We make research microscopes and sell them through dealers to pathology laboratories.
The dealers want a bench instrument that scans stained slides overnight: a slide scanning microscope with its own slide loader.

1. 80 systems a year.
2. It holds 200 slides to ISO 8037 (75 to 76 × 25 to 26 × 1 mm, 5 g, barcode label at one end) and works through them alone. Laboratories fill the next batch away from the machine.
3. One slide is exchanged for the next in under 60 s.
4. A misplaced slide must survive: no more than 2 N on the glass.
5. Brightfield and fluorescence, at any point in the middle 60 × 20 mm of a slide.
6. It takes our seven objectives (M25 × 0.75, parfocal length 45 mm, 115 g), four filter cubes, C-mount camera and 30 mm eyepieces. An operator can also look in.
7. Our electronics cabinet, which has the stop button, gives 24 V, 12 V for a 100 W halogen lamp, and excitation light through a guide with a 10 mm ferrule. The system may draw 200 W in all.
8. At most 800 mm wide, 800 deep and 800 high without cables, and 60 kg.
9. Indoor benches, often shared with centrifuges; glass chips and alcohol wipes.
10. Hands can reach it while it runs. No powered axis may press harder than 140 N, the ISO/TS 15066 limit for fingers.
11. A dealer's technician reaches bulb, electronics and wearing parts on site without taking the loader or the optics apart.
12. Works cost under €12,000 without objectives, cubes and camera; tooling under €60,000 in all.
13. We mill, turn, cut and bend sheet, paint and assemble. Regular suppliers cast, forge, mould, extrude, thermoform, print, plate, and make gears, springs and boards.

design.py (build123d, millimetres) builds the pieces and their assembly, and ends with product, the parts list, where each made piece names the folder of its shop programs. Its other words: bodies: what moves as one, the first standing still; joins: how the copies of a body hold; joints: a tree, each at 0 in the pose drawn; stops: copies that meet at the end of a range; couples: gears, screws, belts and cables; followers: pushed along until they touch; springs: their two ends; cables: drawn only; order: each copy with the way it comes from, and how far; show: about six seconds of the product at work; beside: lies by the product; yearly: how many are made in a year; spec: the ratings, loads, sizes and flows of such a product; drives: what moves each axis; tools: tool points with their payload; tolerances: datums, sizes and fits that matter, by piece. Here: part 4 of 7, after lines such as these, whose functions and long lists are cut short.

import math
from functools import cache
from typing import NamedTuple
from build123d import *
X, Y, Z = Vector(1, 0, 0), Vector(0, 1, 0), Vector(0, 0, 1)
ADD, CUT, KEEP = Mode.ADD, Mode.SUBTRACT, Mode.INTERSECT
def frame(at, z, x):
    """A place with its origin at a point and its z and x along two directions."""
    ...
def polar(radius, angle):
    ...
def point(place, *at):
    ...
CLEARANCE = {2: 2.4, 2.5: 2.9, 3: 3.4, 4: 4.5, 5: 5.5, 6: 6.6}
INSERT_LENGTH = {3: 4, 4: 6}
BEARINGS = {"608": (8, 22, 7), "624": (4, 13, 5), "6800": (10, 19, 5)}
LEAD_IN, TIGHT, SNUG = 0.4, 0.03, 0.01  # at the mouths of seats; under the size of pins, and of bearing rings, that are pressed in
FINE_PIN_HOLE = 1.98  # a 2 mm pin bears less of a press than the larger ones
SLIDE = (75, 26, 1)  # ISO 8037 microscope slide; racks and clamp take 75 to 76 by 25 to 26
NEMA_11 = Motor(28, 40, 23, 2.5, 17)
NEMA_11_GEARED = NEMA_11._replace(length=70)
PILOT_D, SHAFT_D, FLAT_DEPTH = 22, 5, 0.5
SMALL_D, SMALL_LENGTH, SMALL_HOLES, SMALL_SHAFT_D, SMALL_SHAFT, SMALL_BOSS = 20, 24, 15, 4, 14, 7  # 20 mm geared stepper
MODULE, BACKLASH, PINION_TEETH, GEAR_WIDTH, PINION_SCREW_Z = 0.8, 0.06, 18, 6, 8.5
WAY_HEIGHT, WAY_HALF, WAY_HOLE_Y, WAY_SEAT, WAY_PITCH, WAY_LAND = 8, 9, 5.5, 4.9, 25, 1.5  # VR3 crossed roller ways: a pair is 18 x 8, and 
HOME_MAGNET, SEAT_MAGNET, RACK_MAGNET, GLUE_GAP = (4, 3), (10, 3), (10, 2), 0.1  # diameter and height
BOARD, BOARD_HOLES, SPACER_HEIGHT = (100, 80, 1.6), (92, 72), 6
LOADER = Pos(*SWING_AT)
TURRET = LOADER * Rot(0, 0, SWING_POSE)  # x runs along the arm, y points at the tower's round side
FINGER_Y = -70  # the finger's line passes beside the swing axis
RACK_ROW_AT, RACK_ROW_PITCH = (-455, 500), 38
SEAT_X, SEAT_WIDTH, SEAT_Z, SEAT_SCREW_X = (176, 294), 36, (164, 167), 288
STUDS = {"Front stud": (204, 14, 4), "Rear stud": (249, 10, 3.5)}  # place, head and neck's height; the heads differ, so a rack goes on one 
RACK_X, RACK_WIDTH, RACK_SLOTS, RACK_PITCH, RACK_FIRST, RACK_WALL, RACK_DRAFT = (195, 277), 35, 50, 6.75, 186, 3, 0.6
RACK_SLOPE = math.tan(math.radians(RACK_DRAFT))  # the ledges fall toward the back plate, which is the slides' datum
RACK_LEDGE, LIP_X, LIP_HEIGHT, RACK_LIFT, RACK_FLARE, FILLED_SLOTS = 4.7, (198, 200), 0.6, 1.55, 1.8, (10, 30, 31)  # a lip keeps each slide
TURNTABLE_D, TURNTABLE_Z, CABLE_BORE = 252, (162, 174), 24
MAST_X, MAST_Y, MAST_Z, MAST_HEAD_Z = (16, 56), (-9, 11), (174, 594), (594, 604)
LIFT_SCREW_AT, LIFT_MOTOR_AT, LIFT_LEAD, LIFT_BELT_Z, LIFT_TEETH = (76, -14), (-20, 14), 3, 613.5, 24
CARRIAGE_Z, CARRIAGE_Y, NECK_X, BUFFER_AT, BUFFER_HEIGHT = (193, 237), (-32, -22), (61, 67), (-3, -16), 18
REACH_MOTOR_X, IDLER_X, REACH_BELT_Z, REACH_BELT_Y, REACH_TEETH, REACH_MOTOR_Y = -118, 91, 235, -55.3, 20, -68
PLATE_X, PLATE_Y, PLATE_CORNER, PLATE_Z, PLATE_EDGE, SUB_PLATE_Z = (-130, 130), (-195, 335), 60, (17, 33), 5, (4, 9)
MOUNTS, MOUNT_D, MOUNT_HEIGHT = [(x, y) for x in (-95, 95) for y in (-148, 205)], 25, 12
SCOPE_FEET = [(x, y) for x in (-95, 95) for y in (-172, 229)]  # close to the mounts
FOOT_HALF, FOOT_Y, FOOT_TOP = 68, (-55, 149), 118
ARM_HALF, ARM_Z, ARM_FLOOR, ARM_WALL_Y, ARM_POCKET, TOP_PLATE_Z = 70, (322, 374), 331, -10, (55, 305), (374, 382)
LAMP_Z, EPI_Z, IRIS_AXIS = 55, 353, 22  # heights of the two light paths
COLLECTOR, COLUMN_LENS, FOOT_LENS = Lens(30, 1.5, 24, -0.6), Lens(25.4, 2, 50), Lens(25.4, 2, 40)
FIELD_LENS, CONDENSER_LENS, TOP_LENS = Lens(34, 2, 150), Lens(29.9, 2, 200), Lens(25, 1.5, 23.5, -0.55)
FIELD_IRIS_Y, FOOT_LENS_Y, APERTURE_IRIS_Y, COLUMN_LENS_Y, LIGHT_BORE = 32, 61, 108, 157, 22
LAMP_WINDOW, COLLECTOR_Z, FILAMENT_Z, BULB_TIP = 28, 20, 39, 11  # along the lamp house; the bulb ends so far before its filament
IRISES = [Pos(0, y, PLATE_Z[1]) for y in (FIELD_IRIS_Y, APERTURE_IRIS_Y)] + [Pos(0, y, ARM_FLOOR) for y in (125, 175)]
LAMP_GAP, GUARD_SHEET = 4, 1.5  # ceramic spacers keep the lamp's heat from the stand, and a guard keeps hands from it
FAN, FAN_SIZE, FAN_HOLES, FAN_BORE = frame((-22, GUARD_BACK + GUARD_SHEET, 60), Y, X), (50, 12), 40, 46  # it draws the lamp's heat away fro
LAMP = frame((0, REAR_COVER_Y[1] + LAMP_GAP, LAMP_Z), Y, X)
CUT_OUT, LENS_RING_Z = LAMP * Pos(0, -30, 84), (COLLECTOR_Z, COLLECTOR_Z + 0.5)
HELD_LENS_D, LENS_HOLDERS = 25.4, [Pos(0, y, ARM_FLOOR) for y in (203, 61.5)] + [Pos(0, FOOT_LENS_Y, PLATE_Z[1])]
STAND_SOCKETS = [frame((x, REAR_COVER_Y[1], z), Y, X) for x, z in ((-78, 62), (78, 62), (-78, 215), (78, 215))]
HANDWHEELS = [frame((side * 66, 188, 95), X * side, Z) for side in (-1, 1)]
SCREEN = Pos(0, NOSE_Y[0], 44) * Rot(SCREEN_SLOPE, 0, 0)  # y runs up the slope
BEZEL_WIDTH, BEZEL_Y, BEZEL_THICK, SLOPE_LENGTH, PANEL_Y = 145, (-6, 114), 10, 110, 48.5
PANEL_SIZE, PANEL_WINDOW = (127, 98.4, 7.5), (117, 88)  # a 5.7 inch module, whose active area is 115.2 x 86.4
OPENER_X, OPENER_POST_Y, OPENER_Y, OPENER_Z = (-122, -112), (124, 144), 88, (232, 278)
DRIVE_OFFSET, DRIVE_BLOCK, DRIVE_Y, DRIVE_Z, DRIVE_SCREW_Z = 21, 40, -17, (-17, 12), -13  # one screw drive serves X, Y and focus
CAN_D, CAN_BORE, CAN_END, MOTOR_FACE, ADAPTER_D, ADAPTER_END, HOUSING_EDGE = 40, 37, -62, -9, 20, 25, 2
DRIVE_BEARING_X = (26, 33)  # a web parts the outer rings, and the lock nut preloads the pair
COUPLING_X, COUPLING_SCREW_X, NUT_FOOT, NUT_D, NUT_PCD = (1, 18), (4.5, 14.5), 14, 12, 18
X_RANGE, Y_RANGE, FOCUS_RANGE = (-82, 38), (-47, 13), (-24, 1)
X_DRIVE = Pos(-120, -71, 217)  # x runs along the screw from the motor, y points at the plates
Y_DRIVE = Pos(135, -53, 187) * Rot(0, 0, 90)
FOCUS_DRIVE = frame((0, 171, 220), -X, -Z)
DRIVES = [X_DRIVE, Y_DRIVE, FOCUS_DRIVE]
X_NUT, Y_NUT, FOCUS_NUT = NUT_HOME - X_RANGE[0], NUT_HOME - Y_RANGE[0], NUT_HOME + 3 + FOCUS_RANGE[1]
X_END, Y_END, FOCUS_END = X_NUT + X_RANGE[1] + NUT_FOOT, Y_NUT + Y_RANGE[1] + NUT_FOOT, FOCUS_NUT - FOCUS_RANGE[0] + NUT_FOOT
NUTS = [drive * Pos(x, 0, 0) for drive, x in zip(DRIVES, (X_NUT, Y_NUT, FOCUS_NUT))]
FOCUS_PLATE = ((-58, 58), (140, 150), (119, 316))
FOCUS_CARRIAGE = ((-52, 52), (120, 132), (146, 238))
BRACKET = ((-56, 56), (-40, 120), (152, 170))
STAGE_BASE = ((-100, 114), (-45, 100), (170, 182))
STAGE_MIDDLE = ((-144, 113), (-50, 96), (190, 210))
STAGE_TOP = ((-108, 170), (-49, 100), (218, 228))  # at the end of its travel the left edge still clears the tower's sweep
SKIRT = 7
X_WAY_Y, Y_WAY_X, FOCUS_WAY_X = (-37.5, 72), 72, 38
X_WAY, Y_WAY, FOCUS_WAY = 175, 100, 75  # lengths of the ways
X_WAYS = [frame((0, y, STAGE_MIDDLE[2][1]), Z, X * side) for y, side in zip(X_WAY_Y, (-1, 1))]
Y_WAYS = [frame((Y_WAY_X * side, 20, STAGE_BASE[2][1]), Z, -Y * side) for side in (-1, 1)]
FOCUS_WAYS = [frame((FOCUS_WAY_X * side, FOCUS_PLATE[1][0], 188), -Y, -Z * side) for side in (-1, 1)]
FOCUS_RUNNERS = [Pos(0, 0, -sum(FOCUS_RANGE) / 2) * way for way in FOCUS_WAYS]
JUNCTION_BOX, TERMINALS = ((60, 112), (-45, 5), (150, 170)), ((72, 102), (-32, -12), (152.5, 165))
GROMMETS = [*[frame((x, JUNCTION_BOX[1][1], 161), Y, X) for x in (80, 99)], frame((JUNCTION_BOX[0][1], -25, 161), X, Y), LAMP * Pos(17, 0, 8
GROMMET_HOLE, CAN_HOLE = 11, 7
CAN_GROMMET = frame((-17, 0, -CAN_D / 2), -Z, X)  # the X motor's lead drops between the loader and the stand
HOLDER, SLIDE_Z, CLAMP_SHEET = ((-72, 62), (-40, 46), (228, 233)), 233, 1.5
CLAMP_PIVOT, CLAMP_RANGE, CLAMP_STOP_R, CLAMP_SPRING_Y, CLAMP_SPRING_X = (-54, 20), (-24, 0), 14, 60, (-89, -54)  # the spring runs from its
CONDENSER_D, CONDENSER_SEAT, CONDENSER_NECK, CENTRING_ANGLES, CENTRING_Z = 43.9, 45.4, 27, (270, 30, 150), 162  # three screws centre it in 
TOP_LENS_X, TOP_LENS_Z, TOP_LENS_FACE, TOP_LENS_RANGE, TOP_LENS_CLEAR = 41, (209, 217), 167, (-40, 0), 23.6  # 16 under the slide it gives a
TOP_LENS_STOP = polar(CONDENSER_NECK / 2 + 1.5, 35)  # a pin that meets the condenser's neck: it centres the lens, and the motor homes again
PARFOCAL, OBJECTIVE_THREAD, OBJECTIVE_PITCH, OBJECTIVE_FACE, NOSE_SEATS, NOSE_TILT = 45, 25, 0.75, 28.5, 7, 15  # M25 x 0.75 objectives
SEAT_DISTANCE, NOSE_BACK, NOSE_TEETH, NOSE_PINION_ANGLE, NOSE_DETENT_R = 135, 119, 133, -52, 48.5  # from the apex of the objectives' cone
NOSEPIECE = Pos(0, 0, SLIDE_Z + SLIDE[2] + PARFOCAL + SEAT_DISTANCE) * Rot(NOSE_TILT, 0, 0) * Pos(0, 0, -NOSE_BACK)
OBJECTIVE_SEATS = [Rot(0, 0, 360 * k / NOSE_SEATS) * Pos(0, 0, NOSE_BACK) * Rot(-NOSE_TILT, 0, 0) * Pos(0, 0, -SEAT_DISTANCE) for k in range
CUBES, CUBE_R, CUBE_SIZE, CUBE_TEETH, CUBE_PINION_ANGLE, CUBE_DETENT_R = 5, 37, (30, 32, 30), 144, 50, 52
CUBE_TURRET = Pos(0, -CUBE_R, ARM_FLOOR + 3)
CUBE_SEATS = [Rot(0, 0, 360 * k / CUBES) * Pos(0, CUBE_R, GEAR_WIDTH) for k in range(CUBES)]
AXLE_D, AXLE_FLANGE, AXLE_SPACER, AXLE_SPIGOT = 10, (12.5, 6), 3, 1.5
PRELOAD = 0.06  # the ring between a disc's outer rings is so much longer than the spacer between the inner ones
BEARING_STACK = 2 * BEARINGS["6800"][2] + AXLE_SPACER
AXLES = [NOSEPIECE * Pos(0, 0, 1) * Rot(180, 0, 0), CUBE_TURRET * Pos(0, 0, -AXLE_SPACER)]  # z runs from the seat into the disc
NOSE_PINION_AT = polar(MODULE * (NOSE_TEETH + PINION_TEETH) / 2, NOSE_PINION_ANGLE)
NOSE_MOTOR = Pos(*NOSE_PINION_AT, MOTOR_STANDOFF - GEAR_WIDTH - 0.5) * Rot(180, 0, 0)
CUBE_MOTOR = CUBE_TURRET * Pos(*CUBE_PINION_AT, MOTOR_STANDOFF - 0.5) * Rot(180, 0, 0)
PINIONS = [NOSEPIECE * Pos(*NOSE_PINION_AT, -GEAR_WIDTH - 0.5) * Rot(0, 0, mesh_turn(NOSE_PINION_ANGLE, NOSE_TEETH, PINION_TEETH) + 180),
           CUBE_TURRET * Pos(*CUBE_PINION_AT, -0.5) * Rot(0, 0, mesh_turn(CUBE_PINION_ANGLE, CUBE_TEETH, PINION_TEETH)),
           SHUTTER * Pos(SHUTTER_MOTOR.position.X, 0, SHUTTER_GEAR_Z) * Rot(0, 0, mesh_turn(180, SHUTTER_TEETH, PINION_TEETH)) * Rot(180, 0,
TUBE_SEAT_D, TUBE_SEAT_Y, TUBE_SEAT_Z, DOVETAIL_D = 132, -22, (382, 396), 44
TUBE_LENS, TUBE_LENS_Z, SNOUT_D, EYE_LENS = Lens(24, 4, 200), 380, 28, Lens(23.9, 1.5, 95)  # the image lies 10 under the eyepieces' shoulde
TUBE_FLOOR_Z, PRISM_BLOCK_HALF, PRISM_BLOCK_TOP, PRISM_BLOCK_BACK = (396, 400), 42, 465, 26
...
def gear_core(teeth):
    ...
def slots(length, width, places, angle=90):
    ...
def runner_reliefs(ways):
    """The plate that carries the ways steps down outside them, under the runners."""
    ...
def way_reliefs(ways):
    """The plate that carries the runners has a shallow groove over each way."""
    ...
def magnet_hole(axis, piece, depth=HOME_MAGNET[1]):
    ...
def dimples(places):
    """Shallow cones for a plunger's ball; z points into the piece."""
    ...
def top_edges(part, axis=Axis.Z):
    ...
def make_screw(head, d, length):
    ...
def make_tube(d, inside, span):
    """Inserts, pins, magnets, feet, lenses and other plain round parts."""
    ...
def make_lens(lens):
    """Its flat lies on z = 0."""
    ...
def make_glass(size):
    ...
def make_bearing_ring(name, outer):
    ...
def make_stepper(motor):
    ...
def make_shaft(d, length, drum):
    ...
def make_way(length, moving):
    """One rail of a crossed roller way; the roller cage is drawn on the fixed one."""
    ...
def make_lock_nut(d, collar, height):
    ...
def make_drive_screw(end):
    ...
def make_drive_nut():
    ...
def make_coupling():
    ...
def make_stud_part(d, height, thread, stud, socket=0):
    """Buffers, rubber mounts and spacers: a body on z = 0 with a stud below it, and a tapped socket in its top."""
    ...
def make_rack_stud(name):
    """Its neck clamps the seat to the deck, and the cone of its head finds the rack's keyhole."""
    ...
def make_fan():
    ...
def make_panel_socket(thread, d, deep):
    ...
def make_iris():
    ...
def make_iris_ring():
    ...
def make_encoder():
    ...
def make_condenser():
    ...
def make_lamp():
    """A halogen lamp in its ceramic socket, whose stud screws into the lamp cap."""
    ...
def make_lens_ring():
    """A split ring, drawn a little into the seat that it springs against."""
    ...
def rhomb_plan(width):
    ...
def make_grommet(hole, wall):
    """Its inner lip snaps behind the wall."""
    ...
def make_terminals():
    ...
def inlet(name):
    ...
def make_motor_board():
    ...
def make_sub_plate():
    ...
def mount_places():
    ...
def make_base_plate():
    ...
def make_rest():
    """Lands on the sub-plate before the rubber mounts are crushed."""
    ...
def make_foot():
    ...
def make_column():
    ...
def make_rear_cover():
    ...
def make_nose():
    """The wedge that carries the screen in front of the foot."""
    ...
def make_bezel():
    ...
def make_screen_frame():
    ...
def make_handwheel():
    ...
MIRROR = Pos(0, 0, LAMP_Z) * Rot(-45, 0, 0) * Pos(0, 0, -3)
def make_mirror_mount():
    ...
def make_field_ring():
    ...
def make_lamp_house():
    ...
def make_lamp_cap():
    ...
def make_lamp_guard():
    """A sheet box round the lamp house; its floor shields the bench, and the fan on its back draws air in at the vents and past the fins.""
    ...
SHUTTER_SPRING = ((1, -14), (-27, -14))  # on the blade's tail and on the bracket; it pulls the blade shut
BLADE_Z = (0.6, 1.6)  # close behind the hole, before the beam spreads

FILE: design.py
# ---------------------------------------------------------------- microscope: screw drives
@cache
def make_drive_block():
    with BuildPart() as housing:
        slab([(DRIVE_Y, DRIVE_Z[0], HOUSING_EDGE), (DRIVE_OFFSET, DRIVE_Z[0]), (DRIVE_OFFSET, DRIVE_Z[1]), (DRIVE_Y, DRIVE_Z[1], HOUSING_EDGE)], (0, DRIVE_BLOCK), "x")
        bore(ADAPTER_D, DRIVE_BEARING_X[0], [frame((0, 0, 0), -X, Y)])
        bore(BEARINGS["624"][1] - SNUG, BEARINGS["624"][2], [frame((DRIVE_BEARING_X[0], 0, 0), -X, Y)])
        bore(BEARINGS["624"][1] - SNUG, DRIVE_BLOCK - DRIVE_BEARING_X[1], [frame((DRIVE_BLOCK, 0, 0), X, Y)])
        rod(10.5, (0, DRIVE_BLOCK), axis="x", mode=CUT)
        rod(4.5, (8, DRIVE_OFFSET), (COUPLING_SCREW_X[1], 0), "y", CUT)  # the key's way to the coupling
        tap("Adapter screw", X_DRIVE, one(0))
        clear("Drive block screw", X_DRIVE, one(0))
    return housing.part


@cache
def make_motor_adapter():
    """Carries the motor and shrouds the coupling."""
    r, spigot = ADAPTER_D / 2 - 0.02, CAN_BORE / 2 - 0.05
    with BuildPart() as adapter:
        turned([(PILOT_D / 2 + 0.05, MOTOR_FACE), (spigot - 0.4, MOTOR_FACE), (spigot, MOTOR_FACE + 0.4), (spigot, -3), (CAN_D / 2, -3), (CAN_D / 2, 0), (r, 0),
                (r, ADAPTER_END - 0.5), (r - 0.5, ADAPTER_END), (7.5, ADAPTER_END), (7.5, MOTOR_FACE + 2.3),
                (PILOT_D / 2 + 0.05, MOTOR_FACE + 2.3)], places=[Rot(0, 90, 0)])
        rod(4.5, (5, 12), [(x, 0) for x in COUPLING_SCREW_X], "y", CUT)
        clear("Drive motor screw", X_DRIVE, one(0), sink=3)
        tap("Can screw", X_DRIVE, one(0), through=11.5, above=0.2)
    return adapter.part


@cache
def make_motor_can():
    r = CAN_D / 2
    with BuildPart() as can:
        turned([(0, CAN_END), (r - 1, CAN_END), (r, CAN_END + 1), (r, -3), (CAN_BORE / 2 + 0.3, -3), (CAN_BORE / 2, -3.3), (CAN_BORE / 2, CAN_END + 2.5), (0, CAN_END + 2.5)], places=[Rot(0, 90, 0)])
        clear("Can screw", X_DRIVE, one(0), below=0.5)
        rod(CAN_HOLE, (-3, 0), mode=CUT, on=CAN_GROMMET)
    return can.part


@cache
def nut_carrier(name, place, reach):
    with BuildPart() as carrier:
        block(both(2 * NUT_FOOT), (DRIVE_OFFSET - 3, reach), both(18), 5, "y")
        block((-4, 4), (-12.5, DRIVE_OFFSET - 3), both(18))
        if place == 0:
            block(both(40), (DRIVE_OFFSET - 0.5, reach), (-10, -4), mode=CUT)  # clears the plate below
        bore(NUT_D, 8, [frame((4, 0, 0), X, Y)])
        tap("Nut screw", NUTS[0], one(0), through=8)
        clear(name, NUTS[place], one(0))
    return carrier.part


def make_nut_bracket():
    return nut_carrier("Nut bracket screw", 0, DRIVE_OFFSET + 1)


def make_nut_arm():
    return nut_carrier("Nut arm screw", 2, DRIVE_OFFSET + 18)


@cache
def drive_housing(name, drive, end):
    """Covers the screw; its closed end stops the nut."""
    with BuildPart() as housing:
        block((DRIVE_BLOCK + 0.2, end + 4), (DRIVE_Y, DRIVE_OFFSET), DRIVE_Z)
        fillet(top_edges(housing, Axis((0, 0, 0), -Y)), HOUSING_EDGE)
        block((DRIVE_BLOCK - 10, end), (DRIVE_Y + 3, DRIVE_OFFSET), both(19), 5.2, "y", CUT)
        clear(name, DRIVES[drive])
    return housing.part


def make_x_drive_housing():
    return drive_housing("X housing screw", 0, X_END)


def make_y_drive_housing():
    return drive_housing("Y housing screw", 1, Y_END)


# ---------------------------------------------------------------- microscope: focus and stage
@cache
def make_focus_plate():
    xs, (front, back), zs = FOCUS_PLATE
    top = FOCUS_DRIVE.position.Z
    with BuildPart() as plate:
        block(xs, (front, back), zs, 5, "y")
        block(both(2 * (FOCUS_WAY_X - WAY_HALF)), (front - WAY_LAND, front), zs)
        block(both(19), (front - WAY_LAND, back), (top - FOCUS_END, top - FOCUS_NUT + FOCUS_RANGE[1] + NUT_FOOT), 5.2, "y", CUT)
        rod(12, (front - WAY_LAND, back), (-18, 268), "y", CUT)  # cable way
        runner_reliefs(FOCUS_WAYS)
        clear("Focus plate screw", sink=6)
        dowel_holes("Focus plate pin", False, back - front + 1)
        tap("Focus way screw", through=10)
        tap("Drive block screw", copies=one(2), through=10 + WAY_LAND)
        switch_hole("focus", through=10 + WAY_LAND)
    return plate.part


@cache
def make_focus_carriage():
    xs, (front, back), zs = FOCUS_CARRIAGE
    with BuildPart() as carriage:
        block(xs, (front, back + SKIRT), zs, 4, "y")
        block(both(2 * (FOCUS_WAY_X + WAY_HALF + 0.05)), (back, back + SKIRT), (zs[0] - 1, zs[1] + 1), mode=CUT)
        way_reliefs(FOCUS_WAYS)
        clear("Focus runner screw", sink=6)
        clear("Bracket screw", sink=6)
        dowel_holes("Bracket pin", False, back - front + 1)
        tap("Nut arm screw")
        tap("Focus gib screw")
    return carriage.part


@cache
def make_stage_bracket():
    xs, ys, (low, high) = BRACKET
    with BuildPart() as bracket:
        slab([(xs[0], ys[0], 22), (xs[1], ys[0], 22), (xs[1], ys[1], 3), (xs[0], ys[1], 3)], (low, high))
        bore(CONDENSER_SEAT, high - low, [Pos(0, 0, high)])
        block((-28, 28), (36, 96), (low, high), 10, mode=CUT)
        rod(SMALL_D + 1, (low, TOP_LENS_FACE), (TOP_LENS_X, 0), mode=CUT)
        rod(SMALL_BOSS + 0.1, (low, high), (TOP_LENS_X, 0), mode=CUT)
        clear("Small motor screw", copies=one(3))
        for name in ("Bracket screw", "Stage screw", "Condenser screw"):
            tap(name)
        thread = SCREWS["Condenser screw"].grip
        turned([(0, thread - 1.35), (CLEARANCE[4] / 2, thread), (CLEARANCE[4] / 2, 45), (0, 45)], CUT, screw_seats("Condenser screw"))  # the key's way
        for angle in CENTRING_ANGLES[1:]:
            block((62, 80), both(18), (low, high), 4.5, mode=CUT, on=Rot(0, 0, angle))  # a square face for the drill
        dowel_holes("Bracket pin", True)
    return bracket.part


@cache
def make_top_lens_arm():
    (low, high), head = TOP_LENS_Z, TOP_LENS.d / 2 + 1.5
    with BuildPart() as arm:
        with BuildSketch(Plane.XY.offset(low)):
            Circle(head)
            add(shape([(0, -head), (14, -head, 20), (TOP_LENS_X, -5), (TOP_LENS_X, 5), (14, head, 20), (0, head)]))
        extrude(amount=high - low)
        rod(10, (TOP_LENS_FACE + 6, high), (TOP_LENS_X, 0))
        rod(TOP_LENS.d + GLUE_GAP, (high - TOP_LENS.thickness(TOP_LENS_CLEAR / 2), high), mode=CUT)
        rod(TOP_LENS_CLEAR, TOP_LENS_Z, mode=CUT)
        rod(3 - TIGHT, TOP_LENS_Z, TOP_LENS_STOP, mode=CUT)
        bore(SMALL_SHAFT_D + 0.02, 10, [Pos(TOP_LENS_X, 0, TOP_LENS_FACE + 6) * Rot(180, 0, 0)])
        tap("Top lens screw")
    return arm.part


@cache
def make_stage_base():
    xs, ys, (low, high) = STAGE_BASE
    with BuildPart() as plate:
        block(xs, ys, (low, high), 3)
        block(both(2 * (Y_WAY_X - WAY_HALF)), ys, (high, high + WAY_LAND))
        block((-32, 54), (-32, 32), (low, high + WAY_LAND), 12, mode=CUT)
        rod(10, (low, high + WAY_LAND), (-20, 46), mode=CUT)  # cable way
        runner_reliefs(Y_WAYS)
        clear("Stage screw", sink=8)
        for name in ("Y way screw", "Junction box screw", "Y housing screw"):
            tap(name)
        tap("Drive block screw", copies=one(1))
        switch_hole("y")
    return plate.part


@cache
def make_stage_middle():
    xs, ys, (low, high) = STAGE_MIDDLE
    channel = Y_WAY_X + WAY_HALF + 0.05
    wide = (ys[0] - 1, ys[1] + 1)
    with BuildPart() as plate:
        block(xs, ys, (low - SKIRT, high), 3)
        block(both(2 * channel), wide, (low - SKIRT, low), mode=CUT)
        block((xs[0] - 1, -channel - 6), wide, (low - SKIRT, high - 11), mode=CUT)
        block(xs, (X_WAY_Y[0] + WAY_HALF, X_WAY_Y[1] - WAY_HALF), (high, high + WAY_LAND))
        block((-58, 58), (-27.7, 62), (low, high + WAY_LAND), 9, mode=CUT)
        way_reliefs(Y_WAYS)
        runner_reliefs(X_WAYS)
        clear("Y runner screw", sink=12)
        for name in ("X way screw", "X housing screw", "Y gib screw"):
            tap(name)
        tap("Drive block screw", copies=one(0))
        tap("Nut bracket screw", copies=one(1))
        switch_hole("x")
    return plate.part


CLAMP_SPRING_Z = SLIDE_Z + 0.05 + CLAMP_SHEET / 2  # in the lever's own plane, so it doesn't tip it


@cache
def make_stage_top():
    xs, ys, (low, high) = STAGE_TOP
    with BuildPart() as plate:
        block(xs, ys, (low - SKIRT, high), 3)
        block((xs[0] - 1, xs[1] + 1), (X_WAY_Y[0] - WAY_HALF - 0.05, X_WAY_Y[1] + WAY_HALF + 0.05), (low - SKIRT, low), mode=CUT)
        block((-48, 48), (-22, 22), (low, high), 9, mode=CUT)
        way_reliefs(X_WAYS)
        clear("X runner screw", sink=5)
        tap("Nut bracket screw", copies=one(0))
        tap("X gib screw")
        tap("Holder screw", through=high - low)
        rod(3, (low, high), (CLAMP_SPRING_X[0], CLAMP_SPRING_Y), mode=CUT)
    return plate.part


@cache
def make_junction_box():
    xs, ys, (low, high) = JUNCTION_BOX
    with BuildPart() as box:
        block(xs, ys, (low, high), 4)
        block((xs[0] + 2.5, xs[1] - 2.5), (ys[0] + 2.5, ys[1] - 2.5), (low + 2.5, high), 2, mode=CUT)
        rod(9, (low, high), [p[:2] for p in SCREWS["Junction box screw"].at])
        clear("Junction box screw")
        for place in GROMMETS[:3]:
            rod(GROMMET_HOLE, (-3, 0), mode=CUT, on=place)
    return box.part


def clamp_stop():
    return Vector(CLAMP_PIVOT) + Vector(polar(CLAMP_STOP_R, 77))

@cache
def make_holder():
    xs, ys, (low, high) = HOLDER
    with BuildPart() as holder:
        block(xs, ys, (low, high), 6)
        loft([Pos(0, 0, z) * shape(corners(both(SLIDE[0] - 8 + 2 * (high - z)), both(SLIDE[1] - 4 + 2 * (high - z)), 3 + high - z)) for z in (low, high)],
             ruled=True, mode=CUT)  # it widens downward by 45 degrees, clear of the condenser's cone
        clear("Holder screw")
        tap("Levelling screw")
        tap("Angle plate screw", through=high - low)
        rod(3, (low, high), CLAMP_PIVOT, mode=CUT)
        rod(FINE_PIN_HOLE, (low, high), tuple(clamp_stop())[:2], mode=CUT)
    return holder.part


@cache
def make_angle_plate():
    """Its three round contacts locate the slide's back edge and right end."""
    end, edge = SLIDE[0] / 2, SLIDE[1] / 2
    with BuildPart() as plate:
        with BuildSketch(Plane.XY.offset(SLIDE_Z)):
            add(shape([(-32, edge + 2, 1), (end + 2, edge + 2, 1), (end + 2, -8, 1), (50, -8, 3), (50, 35, 3), (-32, 35, 3)]))
            with Locations((-25, edge + 3), (25, edge + 3), (end + 3, 0)):
                Circle(3)
        extrude(amount=1)
        clear("Angle plate screw")
    return plate.part


@cache
def make_clamp_lever():
    """Curves round the slide's left end and presses its front edge; the opener block pushes its tail."""
    edge = SLIDE[1] / 2
    with BuildPart() as lever:
        with BuildSketch(Plane.XY.offset(SLIDE_Z + 0.05)):
            add(shape([(-62, 24, 10), (-62, -29, 22), (-5, -29, 30), (16, -21, 2), (16, -15, 1), (-49, -17, 3), (-49, 10, 3), (-44, 16, 3), (-44, 40, 20), (-41, 67, 12),
                       (-50, 83, 8), (-50, 101, 3.5), (-58, 101, 3.5), (-58, 80, 8), (-49.5, 64, 6), (-60, 38, 20)]))
            with Locations((10, -edge - 3)):
                Circle(3)
            add(shape(corners((CLAMP_SPRING_X[1], -46), (CLAMP_SPRING_Y - 3, CLAMP_SPRING_Y + 3), 1)))
            with Locations(CLAMP_PIVOT):
                Circle(2.5, mode=CUT)
            with Locations((CLAMP_SPRING_X[1] + 2, CLAMP_SPRING_Y)):
                Circle(0.75, mode=CUT)  # for the spring's hook
        extrude(amount=CLAMP_SHEET)
        arc_slot(CLAMP_STOP_R, (73, 77 - CLAMP_RANGE[0] - 0.4), 2.2, (SLIDE_Z, SLIDE_Z + 2), Pos(*CLAMP_PIVOT))
    return lever.part


@cache
def make_spring_loop():
    """A folded leaf of 0.45 N/mm that presses the slide's left end; a short slide bends it back by 0.3, a long one by 1.3."""
    end = 0.3 - SLIDE[0] / 2
    with BuildPart() as loop:
        with BuildSketch(Plane.XY.offset(SLIDE_Z + 0.05)):
            add(shape([(-49, 8), (-49, 3), (-46.4, 3), (-46.4, -15.8, 2.2), (-41.7, -15.8, 2.2), (-41.7, 2), (-42.3, 2), (-42.3, -15.2, 1.6), (-45.8, -15.2, 1.6), (-45.8, 8)]))
            add(shape([(-42.3, -1), (end, -1, 0.9), (end, 2, 0.9), (-42.3, 2)]))
        extrude(amount=0.5)
    return loop.part


@cache
def spring_post(height):
    """An anchor with a foot and a slotted head; the spring's hook lies at that height."""
    neck = (height - 2.2, height + 2.2)
    with BuildPart() as piece:
        turned([(0, -3), (1.1, -3), (1.5, -2.6), (1.5, -1), (1.1, -1), (1.1, 0), (2.5, 0), (2.5, neck[0]), (1, neck[0]), (1, neck[1]), (2.5, neck[1]), (2.5, neck[1] + 1.3), (0, neck[1] + 1.3)])
        block((-3, 3), (-0.5, 0.5), (neck[1] + 0.7, neck[1] + 1.3), mode=CUT)
    return piece.part


@cache
def make_spring_pin():
    with BuildPart() as pin:
        turned([(0, 0), (1, 0), (1, 7), (1.8, 7), (1.8, 7.4), (1, 8), (0, 8)])
    return pin.part


def make_clamp_spring_post():
    return spring_post(CLAMP_SPRING_Z - STAGE_TOP[2][1])


def make_shutter_spring_post():
    return spring_post(BLADE_Z[1] + 3)


def make_clamp_spring():
    return make_tube(4, 3, (0, CLAMP_SPRING_X[1] - CLAMP_SPRING_X[0] - 1))


def make_shutter_spring():
    return make_tube(4, 3.4, (0, SHUTTER_SPRING[0][0] - SHUTTER_SPRING[1][0] - 2))


@cache
def make_opener_post():
    with BuildPart() as bar:
        block(OPENER_X, OPENER_POST_Y, (PLATE_Z[1], OPENER_Z[1]))
        tap("Opener post screw")
        tap("Opener screw")
    return bar.part


@cache
def make_opener_block():
    low, high = OPENER_Z
    with BuildPart() as opener:
        slab([(OPENER_Y, low, 2), (OPENER_POST_Y[0], low), (OPENER_POST_Y[0], high), (110, high, 2), (110, low + 10, 4), (OPENER_Y, low + 10, 2)], OPENER_X, "x")
        clear("Opener screw")
    return opener.part


# ---------------------------------------------------------------- microscope: nosepiece and cube turret
@cache
def make_nosepiece_disc():
    tip, slope = gear_core(NOSE_TEETH), math.tan(math.radians(NOSE_TILT))
    seat = OBJECTIVE_SEATS[0].position
    cone = [(r, seat.Z - 1 + (r + seat.Y) * slope) for r in (tip - 1, 18)]
    seat_r = (BEARINGS["6800"][1] - SNUG) / 2
    with BuildPart() as disc:
        turned([(8, 0), (tip, 0), (tip, -GEAR_WIDTH), (tip - 1, -GEAR_WIDTH), *cone, (seat_r + LEAD_IN, cone[1][1]), (seat_r, cone[1][1] + LEAD_IN), (seat_r, -2), (8, -2)])
        turned([(0, -3), (OBJECTIVE_FACE / 2, -3), (OBJECTIVE_FACE / 2, 0), (OBJECTIVE_THREAD / 2, 0), (OBJECTIVE_THREAD / 2, 20), (0, 20)], CUT, OBJECTIVE_SEATS)
        dimples([Pos(*polar(NOSE_DETENT_R, 90 + 360 * k / NOSE_SEATS), 0) * Rot(180, 0, 0) for k in range(NOSE_SEATS)])
        magnet_hole("nosepiece", NOSEPIECE)
        gear_rim(NOSE_TEETH, (-GEAR_WIDTH, 0))
    return disc.part


@cache
def make_nosepiece_carrier():
    """A wedge between the arm and the tilted disc."""
    level_frame = NOSEPIECE.inverse()
    face = NOSE_MOTOR.position.Z
    with BuildPart() as carrier:
        with BuildSketch(Plane.XY.offset(1)) as outline:
            Circle(55)
            with Locations(NOSE_PINION_AT):
                Circle(15)
            fillet(outline.vertices().filter_by(lambda v: 14.9 < (Vector(v.X, v.Y) - Vector(NOSE_PINION_AT)).length < 15.1 and abs(math.hypot(v.X, v.Y) - 55) < 0.1), 9)
        extrude(amount=45)
        block(both(300), both(300), (ARM_Z[0], 420), mode=CUT, on=level_frame)
        rod(22, (270, ARM_Z[0]), mode=CUT, on=level_frame)
        rod(SMALL_D + 1, (1, face - 3), NOSE_PINION_AT, mode=CUT)
        block((0, 20), both(10), (1, face - 3), mode=CUT, on=Pos(*NOSE_PINION_AT) * Rot(0, 0, NOSE_PINION_ANGLE))  # the key's way to the pinion
        rod(SMALL_D + 1, (face, 50), NOSE_PINION_AT, mode=CUT)
        rod(SMALL_BOSS + 0.1, (1, face), NOSE_PINION_AT, mode=CUT)
        block(both(11), (35, 70), (1, 46), 5, mode=CUT)  # room for the Hall switch
        rod(6.5, (NOSE_PINION_AT[0], 70), (NOSE_PINION_AT[1], 24), "x", CUT)  # cable way
        clear("Small motor screw", NOSEPIECE, one(0))
        bore(AXLE_D, 2, [NOSEPIECE.inverse() * AXLES[0]])
        tap("Axle screw", NOSEPIECE, one(0))
        rod(5, (-40, -1), mode=CUT, on=NOSEPIECE.inverse() * PLUNGERS[0])
        tap("Carrier screw", NOSEPIECE)
        dowel_holes("Carrier pin", True, piece=NOSEPIECE)
    return carrier.part


@cache
def make_axle():
    length = AXLE_SPACER + BEARING_STACK
    r, (d, thick) = AXLE_D / 2 - 0.005, AXLE_FLANGE
    with BuildPart() as axle:
        turned([(2.75, -AXLE_SPIGOT), (r - 0.4, -AXLE_SPIGOT), (r, 0.4 - AXLE_SPIGOT), (r, length), (d / 2, length), (d / 2, length + thick), (2.75, length + thick)])
    return axle.part


def make_axle_spacer():
    return make_tube(AXLE_FLANGE[0], AXLE_D + 0.1, (0, AXLE_SPACER))


def make_preload_ring():
    return make_tube(BEARINGS["6800"][1] - 0.1, 16, (-PRELOAD / 2, AXLE_SPACER + PRELOAD / 2))


@cache
def make_pinion():
    tip = gear_core(PINION_TEETH)
    with BuildPart() as pinion:
        turned([(SMALL_SHAFT_D / 2 + 0.01, 0), (tip, 0), (tip, GEAR_WIDTH), (5, GEAR_WIDTH), (5, 11.2), (SMALL_SHAFT_D / 2 + 0.01, 11.2)])
        gear_rim(PINION_TEETH, (0, GEAR_WIDTH))
        tap("Pinion screw", PINIONS[0], one(0))
    return pinion.part


@cache
def make_cube_disc():
    tip, seat_r, deep = gear_core(CUBE_TEETH), (BEARINGS["6800"][1] - SNUG) / 2, BEARING_STACK
    with BuildPart() as disc:
        turned([(seat_r + LEAD_IN, 0), (tip, 0), (tip, GEAR_WIDTH), (14, GEAR_WIDTH), (14, deep + 2), (8, deep + 2), (8, deep), (seat_r, deep), (seat_r, LEAD_IN)])
        rod(22, (0, GEAR_WIDTH), [(seat.position.X, seat.position.Y) for seat in CUBE_SEATS], mode=CUT)
        clear("Cube screw", CUBE_TURRET)
        dimples([Pos(*polar(CUBE_DETENT_R, 270 + 360 * k / CUBES), 0) for k in range(CUBES)])
        magnet_hole("cubes", CUBE_TURRET)
        gear_rim(CUBE_TEETH, (0, GEAR_WIDTH))
    return disc.part


@cache
def make_cube_motor_mount():
    x, y, face = CUBE_MOTOR.position
    with BuildPart() as mount:
        slab([(x - 11, y - 5, 3), (x + 11, y - 5, 3), (x + 11, 38, 2), (x - 11, 38, 2)], (ARM_FLOOR, face))
        block((x - 12, x + 12), (y - 6, y + 12), (ARM_FLOOR, face - 3), mode=CUT)
        rod(SMALL_BOSS + 0.1, (face - 3, face), (x, y), mode=CUT)
        clear("Small motor screw", copies=one(1))
        clear("Cube motor mount screw", sink=4)
    return mount.part


# ---------------------------------------------------------------- microscope: tube
@cache
def make_tube_seat():
    low, high = TUBE_SEAT_Z
    r = TUBE_SEAT_D / 2
    with BuildPart() as seat:
        turned([(0, low), (r, low), (r, high - 7), (r - 7, high), (0, high)], places=[Pos(0, TUBE_SEAT_Y, 0)])
        bore(DOVETAIL_D + 0.1, high - low, [Pos(0, 0, high)])
        clear("Tube seat screw", sink=6)
        tap("Tube clamp screw")
    return seat.part


@cache
def make_dovetail_ring():
    """It holds the tube lens."""
    high, r, seat, snout, end = TUBE_FLOOR_Z[0], DOVETAIL_D / 2, (TUBE_LENS.d + GLUE_GAP) / 2, SNOUT_D / 2, TUBE_LENS_Z - 5
    with BuildPart() as dovetail:
        turned([(seat, end), (snout, end), (snout, high - 12), (r - 0.5, high - 12), (r, high - 11.5), (r, high - 9.5), (20.5, high - 9.5), (20.5, high - 4), (r, high - 4), (r, high),
                (LIGHT_BORE / 2, high), (LIGHT_BORE / 2, TUBE_LENS_Z), (seat, TUBE_LENS_Z)])
        tap("Dovetail screw", through=12)
    return dovetail.part


def tube_section(half, front, back, inset=0):
    half, front, back = half - inset, front + inset, back - inset
    nose = min(PRISM_BLOCK_HALF + 6, half - 14)
    side = [(nose, front, 10), (half, front + 0.5 * (half - nose) + 14, 14), (half - 6, back, 14)]
    return shape(side + [(-x, y, r) for x, y, r in reversed(side)])


def prism_stops():
    return [(side * (PRISM_SLIDER[0] / 2 + PRISM_PITCH + 2), 7) for side in (-1, 1)]


@cache
def make_tube_floor():
    with BuildPart() as floor:
        slab(tube_section(*TUBE_ROWS[0][1:], 0.5), TUBE_FLOOR_Z)
        rod(LIGHT_BORE, TUBE_FLOOR_Z, mode=CUT)
        rod(4 - TIGHT, TUBE_FLOOR_Z, prism_stops(), mode=CUT)
        for name in ("Dovetail screw", "Tube floor screw", "Tube cover screw"):
            clear(name)
    return floor.part


@cache
def make_prism_block():
    low = TUBE_FLOOR_Z[1]
    chin, brow = (point(BINOCULAR, 0, y, 0) for y in (-26, (PRISM_BLOCK_TOP - BINOCULAR.position.Z) / math.cos(math.radians(VIEW_ANGLE))))
    with BuildPart() as body:
        slab([(PRISM_BLOCK_BACK, low), (PRISM_BLOCK_BACK, PRISM_BLOCK_TOP), (brow.Y, brow.Z), (chin.Y, chin.Z), (chin.Y, low)], both(2 * PRISM_BLOCK_HALF), "x")
        block(both(100), (PRISM_SLIDER[1][0] - 0.05, PRISM_SLIDER[1][1] + 0.05), (low, low + PRISM_SLIDER[2] + 0.1), mode=CUT)
        rod(LIGHT_BORE, (low, PRISM_BLOCK_TOP), mode=CUT)
        bore(HINGE_D, HINGE_SEAT, [BINOCULAR])
        rod(RHOMB, (-34, -HINGE_SEAT), mode=CUT, on=BINOCULAR)
        rod(5, (10, PRISM_BLOCK_BACK), (0, low + PRISM_DETENT), "y", CUT)
        clear("Hinge clamp screw", below=1)
        for name in ("Tube floor screw", "Port screw"):
            tap(name)
    return body.part


@cache
def make_prism_slider():
    """Three places: all light to the camera, half of it, or none."""
    length, ys, height = PRISM_SLIDER
    places = [k * PRISM_PITCH for k in (-1, 0, 1)]
    with BuildPart() as slider:
        block(both(length), ys, (0.02, height))
        for x in places:
            block(both(SPLITTER + GLUE_GAP), ys, (PRISM_SEAT, height), mode=CUT, on=Pos(x, 0, 0))  # its flat walls square the prism
            slab(slots(33, SPLITTER - 1, [(x, -7.5)]), (0, height), mode=CUT)  # the light's way, and air under the base where it reflects
        dimples([frame((x, ys[1], PRISM_DETENT), -Y, X) for x in places])
        threaded(4, 6, [frame((-length / 2, 0, ROD_Z - TUBE_FLOOR_Z[1]), -X, Y)], True)
    return slider.part


ROD_LENGTH = -PRISM_PITCH - PRISM_SLIDER[0] / 2 - ROD_END - 9


@cache
def make_prism_rod():
    with BuildPart() as piece:
        turned([(0, -4), (1.5, -4), (2, -3.5), (2, -1.2), (1.5, -1.2), (1.5, 0), (2.5, 0), (2.5, ROD_LENGTH), (1.1, ROD_LENGTH), (1.1, ROD_LENGTH + 1.5),
                (1.5, ROD_LENGTH + 1.5), (1.5, ROD_LENGTH + 5.1), (1.1, ROD_LENGTH + 5.5), (0, ROD_LENGTH + 5.5)])
    return piece.part


@cache
def make_rod_knob():
    with BuildPart() as knob:
        turned([(0, 0), (3.5, 0), (4.5, 2), (4.5, 8), (3.5, 9), (0, 9)])
        threaded(3, 6.3, [Rot(180, 0, 0)])
    return knob.part


@cache
def make_tube_cover():
    wall = 3
    with BuildPart() as cover:
        loft([Pos(0, 0, z) * tube_section(*row) for z, *row in TUBE_ROWS], ruled=True)
        inner = [(TUBE_ROWS[0][0] - 1, *TUBE_ROWS[0][1:]), *TUBE_ROWS[1:3], *[(z - wall, *row) for z, *row in TUBE_ROWS[3:]]]
        loft([Pos(0, 0, z) * tube_section(*row, wall) for z, *row in inner], ruled=True, mode=CUT)
        for x, y, z in SCREWS["Tube cover screw"].at:
            block(sorted((x - math.copysign(5, x), math.copysign(74.5, x))), (y - 5, y + 5), (z, z + 9))
        block(both(2 * PRISM_BLOCK_HALF + 0.6), (-80, -41.8), (390, 480), mode=CUT)
        block(both(2 * PRISM_BLOCK_HALF + 0.6), (-80, PRISM_BLOCK_BACK + 0.3), (390, PRISM_BLOCK_TOP + 0.2), mode=CUT)
        block(both(2 * PORT_HALF + 0.6), both(2 * PORT_HALF + 0.6), (PRISM_BLOCK_TOP - 5, 480), 4, mode=CUT)
        rod(7.3, (-100, -70), (0, ROD_Z), "x", CUT)  # the rod's bush finds its place in it before the glue sets
        rod(6.5, (0, 100), (0, SCREWS["Hinge clamp screw"].at[0][2]), "x", CUT, BINOCULAR)  # the key's way to the hinge clamp
        insert_holes("Tube cover screw")
    return cover.part


@cache
def make_photo_port():
    with BuildPart() as port:
        block(both(2 * PORT_HALF), both(2 * PORT_HALF), (PRISM_BLOCK_TOP, PORT_TOP), 4)
        bore(PORT_BORE, 16, [Pos(0, 0, PORT_TOP)])
        rod(24, (PRISM_BLOCK_TOP, PORT_TOP), mode=CUT)
        clear("Port screw", sink=10)
        tap("Port clamp screw")
    return port.part


@cache
def make_camera_adapter():
    r, low, thread, seat = PORT_BORE / 2 - 0.05, PORT_TOP, C_MOUNT / 2, (RELAY_LENS.d + GLUE_GAP) / 2
    with BuildPart() as adapter:
        turned([(10, RELAY_Z), (seat, RELAY_Z), (seat, low - 14), (r - 0.5, low - 14), (r, low - 13.5), (r, low), (26.5, low), (27.5, low + 1), (27.5, low + 9), (25.5, low + 11), (19.5, low + 11), (19.5, CAMERA_Z - 1),
                (18.5, CAMERA_Z), (thread - 0.7, CAMERA_Z), (thread - 0.7, CAMERA_Z + 1.3), (thread, CAMERA_Z + 1.3), (thread, CAMERA_Z + 4), (thread - 0.5, CAMERA_Z + 4.5), (10, CAMERA_Z + 4.5)])
    return adapter.part


@cache
def make_hinge_tube():
    """The eyepiece arms slide onto it from its two ends and turn on it, and the light runs through it."""
    r, bore_r, low, high = HINGE_D / 2 - 0.02, HINGE_BORE / 2, LUG_Z[0] + LUG_WIDTH, LUG_Z[1] - ARM_COVER
    with BuildPart() as hinge:
        turned([(bore_r, -HINGE_SEAT), (r - 0.5, -HINGE_SEAT), (r, 0.5 - HINGE_SEAT), (r, low), (LUG_R, low), (LUG_R, high), (r, high), (r, HINGE_TOP - 0.5), (r - 0.5, HINGE_TOP), (bore_r, HINGE_TOP)])
        for angle, span in zip(EYE_MIDDLES, ((-HINGE_SEAT, LUG_Z[0] + RHOMB + 0.6), (high, HINGE_TOP))):
            for side in (-1, 1):
                block((0, HINGE_D), both(HINGE_SLOT), span, mode=CUT, on=Rot(0, 0, angle + side * EYE_SWING))  # each arm's prism swings in a slot
        tap("Hinge clamp screw", BINOCULAR, through=5, above=0.3)
        tap("Hinge cap screw", BINOCULAR)
    return hinge.part


@cache
def make_hinge_cap():
    low, high = HINGE_TOP, HINGE_TOP + HINGE_CAP
    with BuildPart() as cap:
        turned([(0, low - 1), (HINGE_BORE / 2 - 0.45, low - 1), (HINGE_BORE / 2 - 0.05, low - 0.6), (HINGE_BORE / 2 - 0.05, low), (LUG_R, low), (LUG_R, high - 1.2), (LUG_R - 1.2, high), (0, high)])
        clear("Hinge cap screw", BINOCULAR, sink=4, below=1)
    return cap.part


@cache
def lug_outline():
    """Round the hinge and out to the barrel's axis, with a waist that the other arm's barrel swings into."""
    along = (EYE_R ** 2 + (LUG_R + WAIST_R) ** 2 - (BARREL_R + WAIST_R) ** 2) / (2 * EYE_R)
    aside = math.sqrt((LUG_R + WAIST_R) ** 2 - along ** 2)
    with BuildSketch() as outline:
        add(shape([(0, 0), (along, -aside), (EYE_R, 0), (along, aside)]))
        with Locations((along, -aside), (along, aside)):
            Circle(WAIST_R, mode=CUT)
        Circle(LUG_R)
    return outline.sketch


@cache
def eye_arm(low):
    """A barrel on a lug that lies from low upward; a rhomb prism in its pocket takes the light from the hinge to the barrel."""
    with BuildPart() as arm:
        slab(lug_outline(), (low, low + LUG_WIDTH))
        rod(2 * BARREL_R, (FRICTION_GAP, BARREL_TOP), (EYE_R, 0))
        bore(HINGE_D + 0.02, LUG_WIDTH, [Pos(0, 0, low + LUG_WIDTH)])
        bore(EYEPIECE_D + 2, 7.5, [Pos(EYE_R, 0, BARREL_TOP)])
        slab(rhomb_plan(RHOMB + GLUE_GAP), (FRICTION_GAP, low + RHOMB + GLUE_GAP / 2), mode=CUT)
        rod(COMPENSATOR_D + GLUE_GAP, (low + RHOMB - 1, BARREL_TOP), (EYE_R, 0), mode=CUT)
    return arm.part


@cache
def make_eye_arm_cover():
    """Closes the prism's pocket. Its tab runs in the hinge tube's slot, and ends the arm's swing before the glass can touch."""
    with BuildPart() as cover:
        with BuildSketch(Plane.XY.offset(-ARM_COVER)):
            add(lug_outline())
            add(shape(corners((22, 60), both(60))), mode=CUT)
            add(rhomb_plan(RHOMB - GLUE_GAP))
            Circle(HINGE_D / 2 + 0.15, mode=CUT)
            add(shape(corners((6, HINGE_D / 2 + 1), both(HINGE_SLOT - 0.04))))
            Circle(HINGE_BORE / 2, mode=CUT)
        extrude(amount=ARM_COVER)
    return cover.part


def make_left_eye_arm():
    return eye_arm(LUG_Z[0])


def make_right_eye_arm():
    return eye_arm(LUG_Z[1])


@cache
def make_eyepiece_sleeve():
    r, top = EYEPIECE_D / 2 + 0.97, SLEEVE_TOP - BARREL_TOP
    with BuildPart() as sleeve:
        turned([(12.5, -7), (r - 0.4, -7), (r, -6.6), (r, 0), (BARREL_R, 0), (BARREL_R, 20), (BARREL_R - 1, 21), (BARREL_R - 1, top), (EYEPIECE_D / 2 + 0.4, top), (EYEPIECE_D / 2, top - 0.4),
                (EYEPIECE_D / 2, top - 26), (12.5, top - 26)])
    return sleeve.part


# ---------------------------------------------------------------- places of the copies
def screws(name):
    s = SCREWS[name]
    return [seat * Pos(0, 0, s.length if s.head == "set" else s.grip) * make_screw(s.head, s.d, s.length) for seat in screw_seats(name)]


def inserts(name):
    d = SCREWS[name].d
    return [seat * make_tube(d + 1, d, (-INSERT_LENGTH[d], 0)) for seat in screw_seats(name)]


def dowel(d, length):
    return make_tube(d, 0, (0, length))


def dowels(name):
    return [seat * Pos(0, 0, -DOWEL_LENGTH / 2) * dowel(DOWELS[name].d, DOWEL_LENGTH) for seat in dowel_seats(name)]


def studs(name):
    return [seat * Pos(STUDS[name][0], FINGER_Y, SEAT_Z[1]) * make_rack_stud(name) for seat in SEATS]


def ledge(slot, x):
    """The height of a slot's ledges."""
    return RACK_FIRST + slot * RACK_PITCH + (RACK_X[1] - x) * RACK_SLOPE


RACK_PLACES = [Pos(RACK_ROW_AT[0] + k * RACK_ROW_PITCH, RACK_ROW_AT[1], 0) * Rot(0, 0, -90) * Pos(-RACK_X[1], -FINGER_Y, -SEAT_Z[1]) for k in range(len(SEATS))]
RACK_SLIDE_X = RACK_X[1] - SLIDE[0] / 2
STORED_SLIDES = [rack * Pos(RACK_SLIDE_X, FINGER_Y, ledge(slot, RACK_SLIDE_X)) * Rot(0, RACK_DRAFT, 0) for rack in RACK_PLACES for slot in FILLED_SLOTS]
SPACERS = [board * Pos(*p) for board in BOARDS for p in BOARD_POINTS]
LIFT_BEARINGS = [TURRET * Pos(*LIFT_SCREW_AT, top - BEARINGS["608"][2]) for top in (TURNTABLE_Z[1], MAST_HEAD_Z[1])]
BUFFERS = [TURRET * Pos(*BUFFER_AT, TURNTABLE_Z[1]), TURRET * Pos(*BUFFER_AT, MAST_HEAD_Z[0]) * Rot(180, 0, 0)]
LIFT_BELT_ANGLE = math.degrees(math.atan2(LIFT_SCREW_AT[1] - LIFT_MOTOR_AT[1], LIFT_SCREW_AT[0] - LIFT_MOTOR_AT[0]))
IDLER = TURRET * frame((IDLER_X, REACH_BELT_Y, REACH_BELT_Z), -Y, X)
DRIVE_BEARINGS = [drive * frame((x, 0, 0), X, Y) for drive in DRIVES for x in DRIVE_BEARING_X]
DISC_BEARINGS = [axle * Pos(0, 0, AXLE_SPACER + k * (BEARINGS["6800"][2] + AXLE_SPACER)) for axle in AXLES for k in (0, 1)]
BEARING_GAPS = [axle * Pos(0, 0, AXLE_SPACER + BEARINGS["6800"][2]) for axle in AXLES]
PRISM_SLIDER_AT = Pos(-PRISM_PITCH, 0, TUBE_FLOOR_Z[1])
ROD = frame((-PRISM_PITCH - PRISM_SLIDER[0] / 2, 0, ROD_Z), -X, Y)
BARRELS = [arm * Pos(EYE_R, 0, 0) for arm in EYE_ARMS]
LUGS = [arm * Pos(0, 0, low) for arm, low in zip(EYE_ARMS, LUG_Z)]
HELD_LENSES = [holder * frame((0, 0, IRIS_AXIS), -Y, X) for holder in LENS_HOLDERS]
HALL_SWITCHES = [SWITCHES[axis] for axis in MAGNETS]
CAMERA_TOP = Pos(0, 0, CAMERA_Z + CAMERA_SIZE[2])
SCREEN_PANEL = SCREEN * Pos(0, PANEL_Y, BEZEL_THICK)
CABLE_PLUGS = [STAND_SOCKETS[0], *STAND_SOCKETS[2:], LOADER * inlet("data")]

if __name__ == "__main__":
    assembly = Compound(children=[
        Pos() * make_sub_plate(),  # Sub-plate-1
        *[Pos(x, y, SUB_PLATE_Z[0]) * make_tube(20, 0, (-4, 0)) for x, y in SCOPE_FEET],  # Microscope foot
        *[place * make_stud_part(MOUNT_D, MOUNT_HEIGHT, 5, 6, 6) for place in mount_places()],  # Rubber mount
        *screws("Mount screw"),  # Mount screw
        Pos() * make_base_plate(),  # Base plate-1
        Pos() * make_rest(),  # Rest-1
        *screws("Rest screw"),  # Rest screw
        Pos() * make_mirror_mount(),  # Mirror mount-1
        MIRROR * make_glass((28, 32, 3)),  # Mirror-1
        *screws("Mirror screw"),  # Mirror screw
        *[place * make_iris() for place in IRISES],  # Diaphragm
        *[place * make_iris_ring() for place in IRISES],  # Diaphragm ring
        *screws("Iris screw"),  # Iris screw
        Pos() * make_foot(),  # Foot-1
        *screws("Foot screw"),  # Foot screw
        Pos(0, 0, FOOT_TOP - 1.5) * make_field_ring(),  # Field ring-1
        Pos(0, 0, FOOT_TOP - 0.5) * make_lens(FIELD_LENS),  # Field lens-1
        Pos() * make_nose(),  # Nose-1
        *inserts("Nose screw"),  # Nose insert
        *screws("Nose screw"),  # Nose screw
        SCREEN * make_bezel(),  # Bezel-1
        *inserts("Bezel screw"),  # Bezel insert
        *screws("Bezel screw"),  # Bezel screw
        SCREEN_PANEL * Pos(0, 0, -PANEL_SIZE[2]) * make_glass(PANEL_SIZE),  # Touchscreen-1
        SCREEN_PANEL * make_screen_frame(),  # Screen frame-1
        Pos() * make_column(),  # Column-1
        frame((0, COLUMN_LENS_Y, LAMP_Z), -Y, X) * make_lens(COLUMN_LENS),  # Column lens-1
        *screws("Column screw"),  # Column screw
        *dowels("Column pin"),  # Column pin
        *[place * make_encoder() for place in HANDWHEELS],  # Handwheel encoder
        *[place * make_shaft(6, 23, 6) for place in HANDWHEELS],  # Encoder shaft
        *screws("Encoder screw"),  # Encoder screw
        *[place * make_handwheel() for place in HANDWHEELS],  # Handwheel
        *screws("Handwheel screw"),  # Handwheel screw
        Pos() * make_rear_cover(),  # Rear cover-1
        *screws("Rear cover screw"),  # Rear cover screw
        *[place * make_panel_socket(12, 16, 14) for place in STAND_SOCKETS],  # Stand socket
        *[place * Rot(180, 0, 0) * Pos(0, 0, 3) * make_lock_nut(12, 15, 3) for place in STAND_SOCKETS],  # Stand socket nut
        *[seat * make_tube(6, 3.2, (0, LAMP_GAP)) for seat in screw_seats("Lamp house screw")],  # Lamp spacer
        LAMP * make_lamp_house(),  # Lamp house-1
        LAMP * Pos(0, 0, COLLECTOR_Z) * Rot(180, 0, 0) * make_lens(COLLECTOR),  # Collector lens-1
        LAMP * make_lens_ring(),  # Lens ring-1
        LAMP * make_lamp_cap(),  # Lamp cap-1
        LAMP * make_lamp(),  # Halogen lamp-1
        CUT_OUT * make_stud_part(16, 8, 4, 3.5),  # Thermal cut-out-1
        *screws("Lamp house screw"),  # Lamp house screw
        *screws("Lamp cap screw"),  # Lamp cap screw
        Pos() * make_lamp_guard(),  # Lamp guard-1
        *screws("Lamp guard screw"),  # Lamp guard screw

        FAN * make_fan(),  # Fan-1
        *screws("Fan screw"),  # Fan screw
        *[place * make_stud_part(5, SPACER_HEIGHT, 3, 3, 4.5) for place in SPACERS],  # Board spacer
        *[place * Pos(0, 0, SPACER_HEIGHT) * make_motor_board() for place in BOARDS],  # Motor board
        *screws("Board screw"),  # Board screw
        Pos() * make_opener_post(),  # Opener post-1
        *screws("Opener post screw"),  # Opener post screw
        Pos() * make_opener_block(),  # Opener block-1
        *screws("Opener screw"),  # Opener screw

        *[place * make_drive_block() for place in DRIVES],  # Drive block
        *[place * make_bearing_ring("624", True) for place in DRIVE_BEARINGS],  # Screw bearing outer
        *[place * make_bearing_ring("624", False) for place in DRIVE_BEARINGS],  # Screw bearing inner
        X_DRIVE * make_drive_screw(X_END - 3),  # X ball screw-1
        NUTS[0] * make_drive_nut(),  # X ball nut-1
        Y_DRIVE * make_drive_screw(Y_END - 3),  # Y ball screw-1
        NUTS[1] * make_drive_nut(),  # Y ball nut-1
        FOCUS_DRIVE * make_drive_screw(FOCUS_END - 3),  # Focus screw-1
        NUTS[2] * make_drive_nut(),  # Focus nut-1
        *[place * frame((DRIVE_BEARING_X[0], 0, 0), -X, Y) * make_lock_nut(4, 6.8, 4) for place in DRIVES],  # Bearing lock nut
        *[place * make_nut_bracket() for place in NUTS[:2]],  # Nut bracket
        NUTS[2] * make_nut_arm(),  # Nut arm-1
        *screws("Nut screw"),  # Nut screw
        *screws("Nut bracket screw"),  # Nut bracket screw
        *screws("Nut arm screw"),  # Nut arm screw
        *[place * make_motor_adapter() for place in DRIVES],  # Motor adapter
        *[place * DRIVE_MOTOR * make_stepper(NEMA_11) for place in DRIVES[:2]],  # Stage motor
        *[place * DRIVE_MOTOR * make_shaft(SHAFT_D, NEMA_11.shaft, 16) for place in DRIVES[:2]],  # Stage motor rotor
        FOCUS_DRIVE * DRIVE_MOTOR * make_stepper(NEMA_11_GEARED),  # Focus motor-1
        FOCUS_DRIVE * DRIVE_MOTOR * make_shaft(SHAFT_D, NEMA_11.shaft, 16),  # Focus motor output-1
        *screws("Drive motor screw"),  # Drive motor screw
        *[place * make_coupling() for place in DRIVES[:2]],  # Coupling
        FOCUS_DRIVE * make_coupling(),  # Focus coupling-1
        *screws("Motor coupling screw"),  # Motor coupling screw
        *screws("Spindle coupling screw"),  # Spindle coupling screw
        *screws("Adapter screw"),  # Adapter screw
        *screws("Drive block screw"),  # Drive block screw
        *[place * make_motor_can() for place in DRIVES[:2]],  # Motor can
        *screws("Can screw"),  # Can screw
        *[place * CAN_GROMMET * make_grommet(CAN_HOLE, 2) for place in DRIVES[:2]],  # Can grommet
        X_DRIVE * make_x_drive_housing(),  # X drive housing-1
        *screws("X housing screw"),  # X housing screw
        Y_DRIVE * make_y_drive_housing(),  # Y drive housing-1
        *screws("Y housing screw"),  # Y housing screw

        Pos() * make_focus_plate(),  # Focus plate-1
        *screws("Focus plate screw"),  # Focus plate screw
        *dowels("Focus plate pin"),  # Focus plate pin
        *[place * make_way(FOCUS_WAY, False) for place in FOCUS_WAYS],  # Focus way
        *[place * make_way(FOCUS_WAY, True) for place in FOCUS_RUNNERS],  # Focus runner
        *screws("Focus way screw"),  # Focus way screw
        *screws("Focus runner screw"),  # Focus runner screw
        *screws("Focus gib screw"),  # Focus gib screw
        Pos() * make_focus_carriage(),  # Focus carriage-1
        Pos() * make_stage_bracket(),  # Stage bracket-1
        *screws("Bracket screw"),  # Bracket screw
        *dowels("Bracket pin"),  # Bracket pin
        Pos() * make_condenser(),  # Condenser-1
        Pos(0, 0, BRACKET[2][1] + 3) * make_lens(CONDENSER_LENS),  # Condenser lens-1
        *screws("Condenser screw"),  # Condenser screw
        Pos() * make_top_lens_arm(),  # Top lens arm-1
        Pos(0, 0, TOP_LENS_Z[1]) * Rot(180, 0, 0) * make_lens(TOP_LENS),  # Top lens-1
        *screws("Top lens screw"),  # Top lens screw
        Pos(*TOP_LENS_STOP, TOP_LENS_Z[1] - 14) * dowel(3, 14),  # Top lens stop pin-1
        Pos() * make_stage_base(),  # Stage base-1
        *screws("Stage screw"),  # Stage screw
        Pos() * make_junction_box(),  # Junction box-1
        *screws("Junction box screw"),  # Junction box screw
        Pos() * make_terminals(),  # Terminal block-1
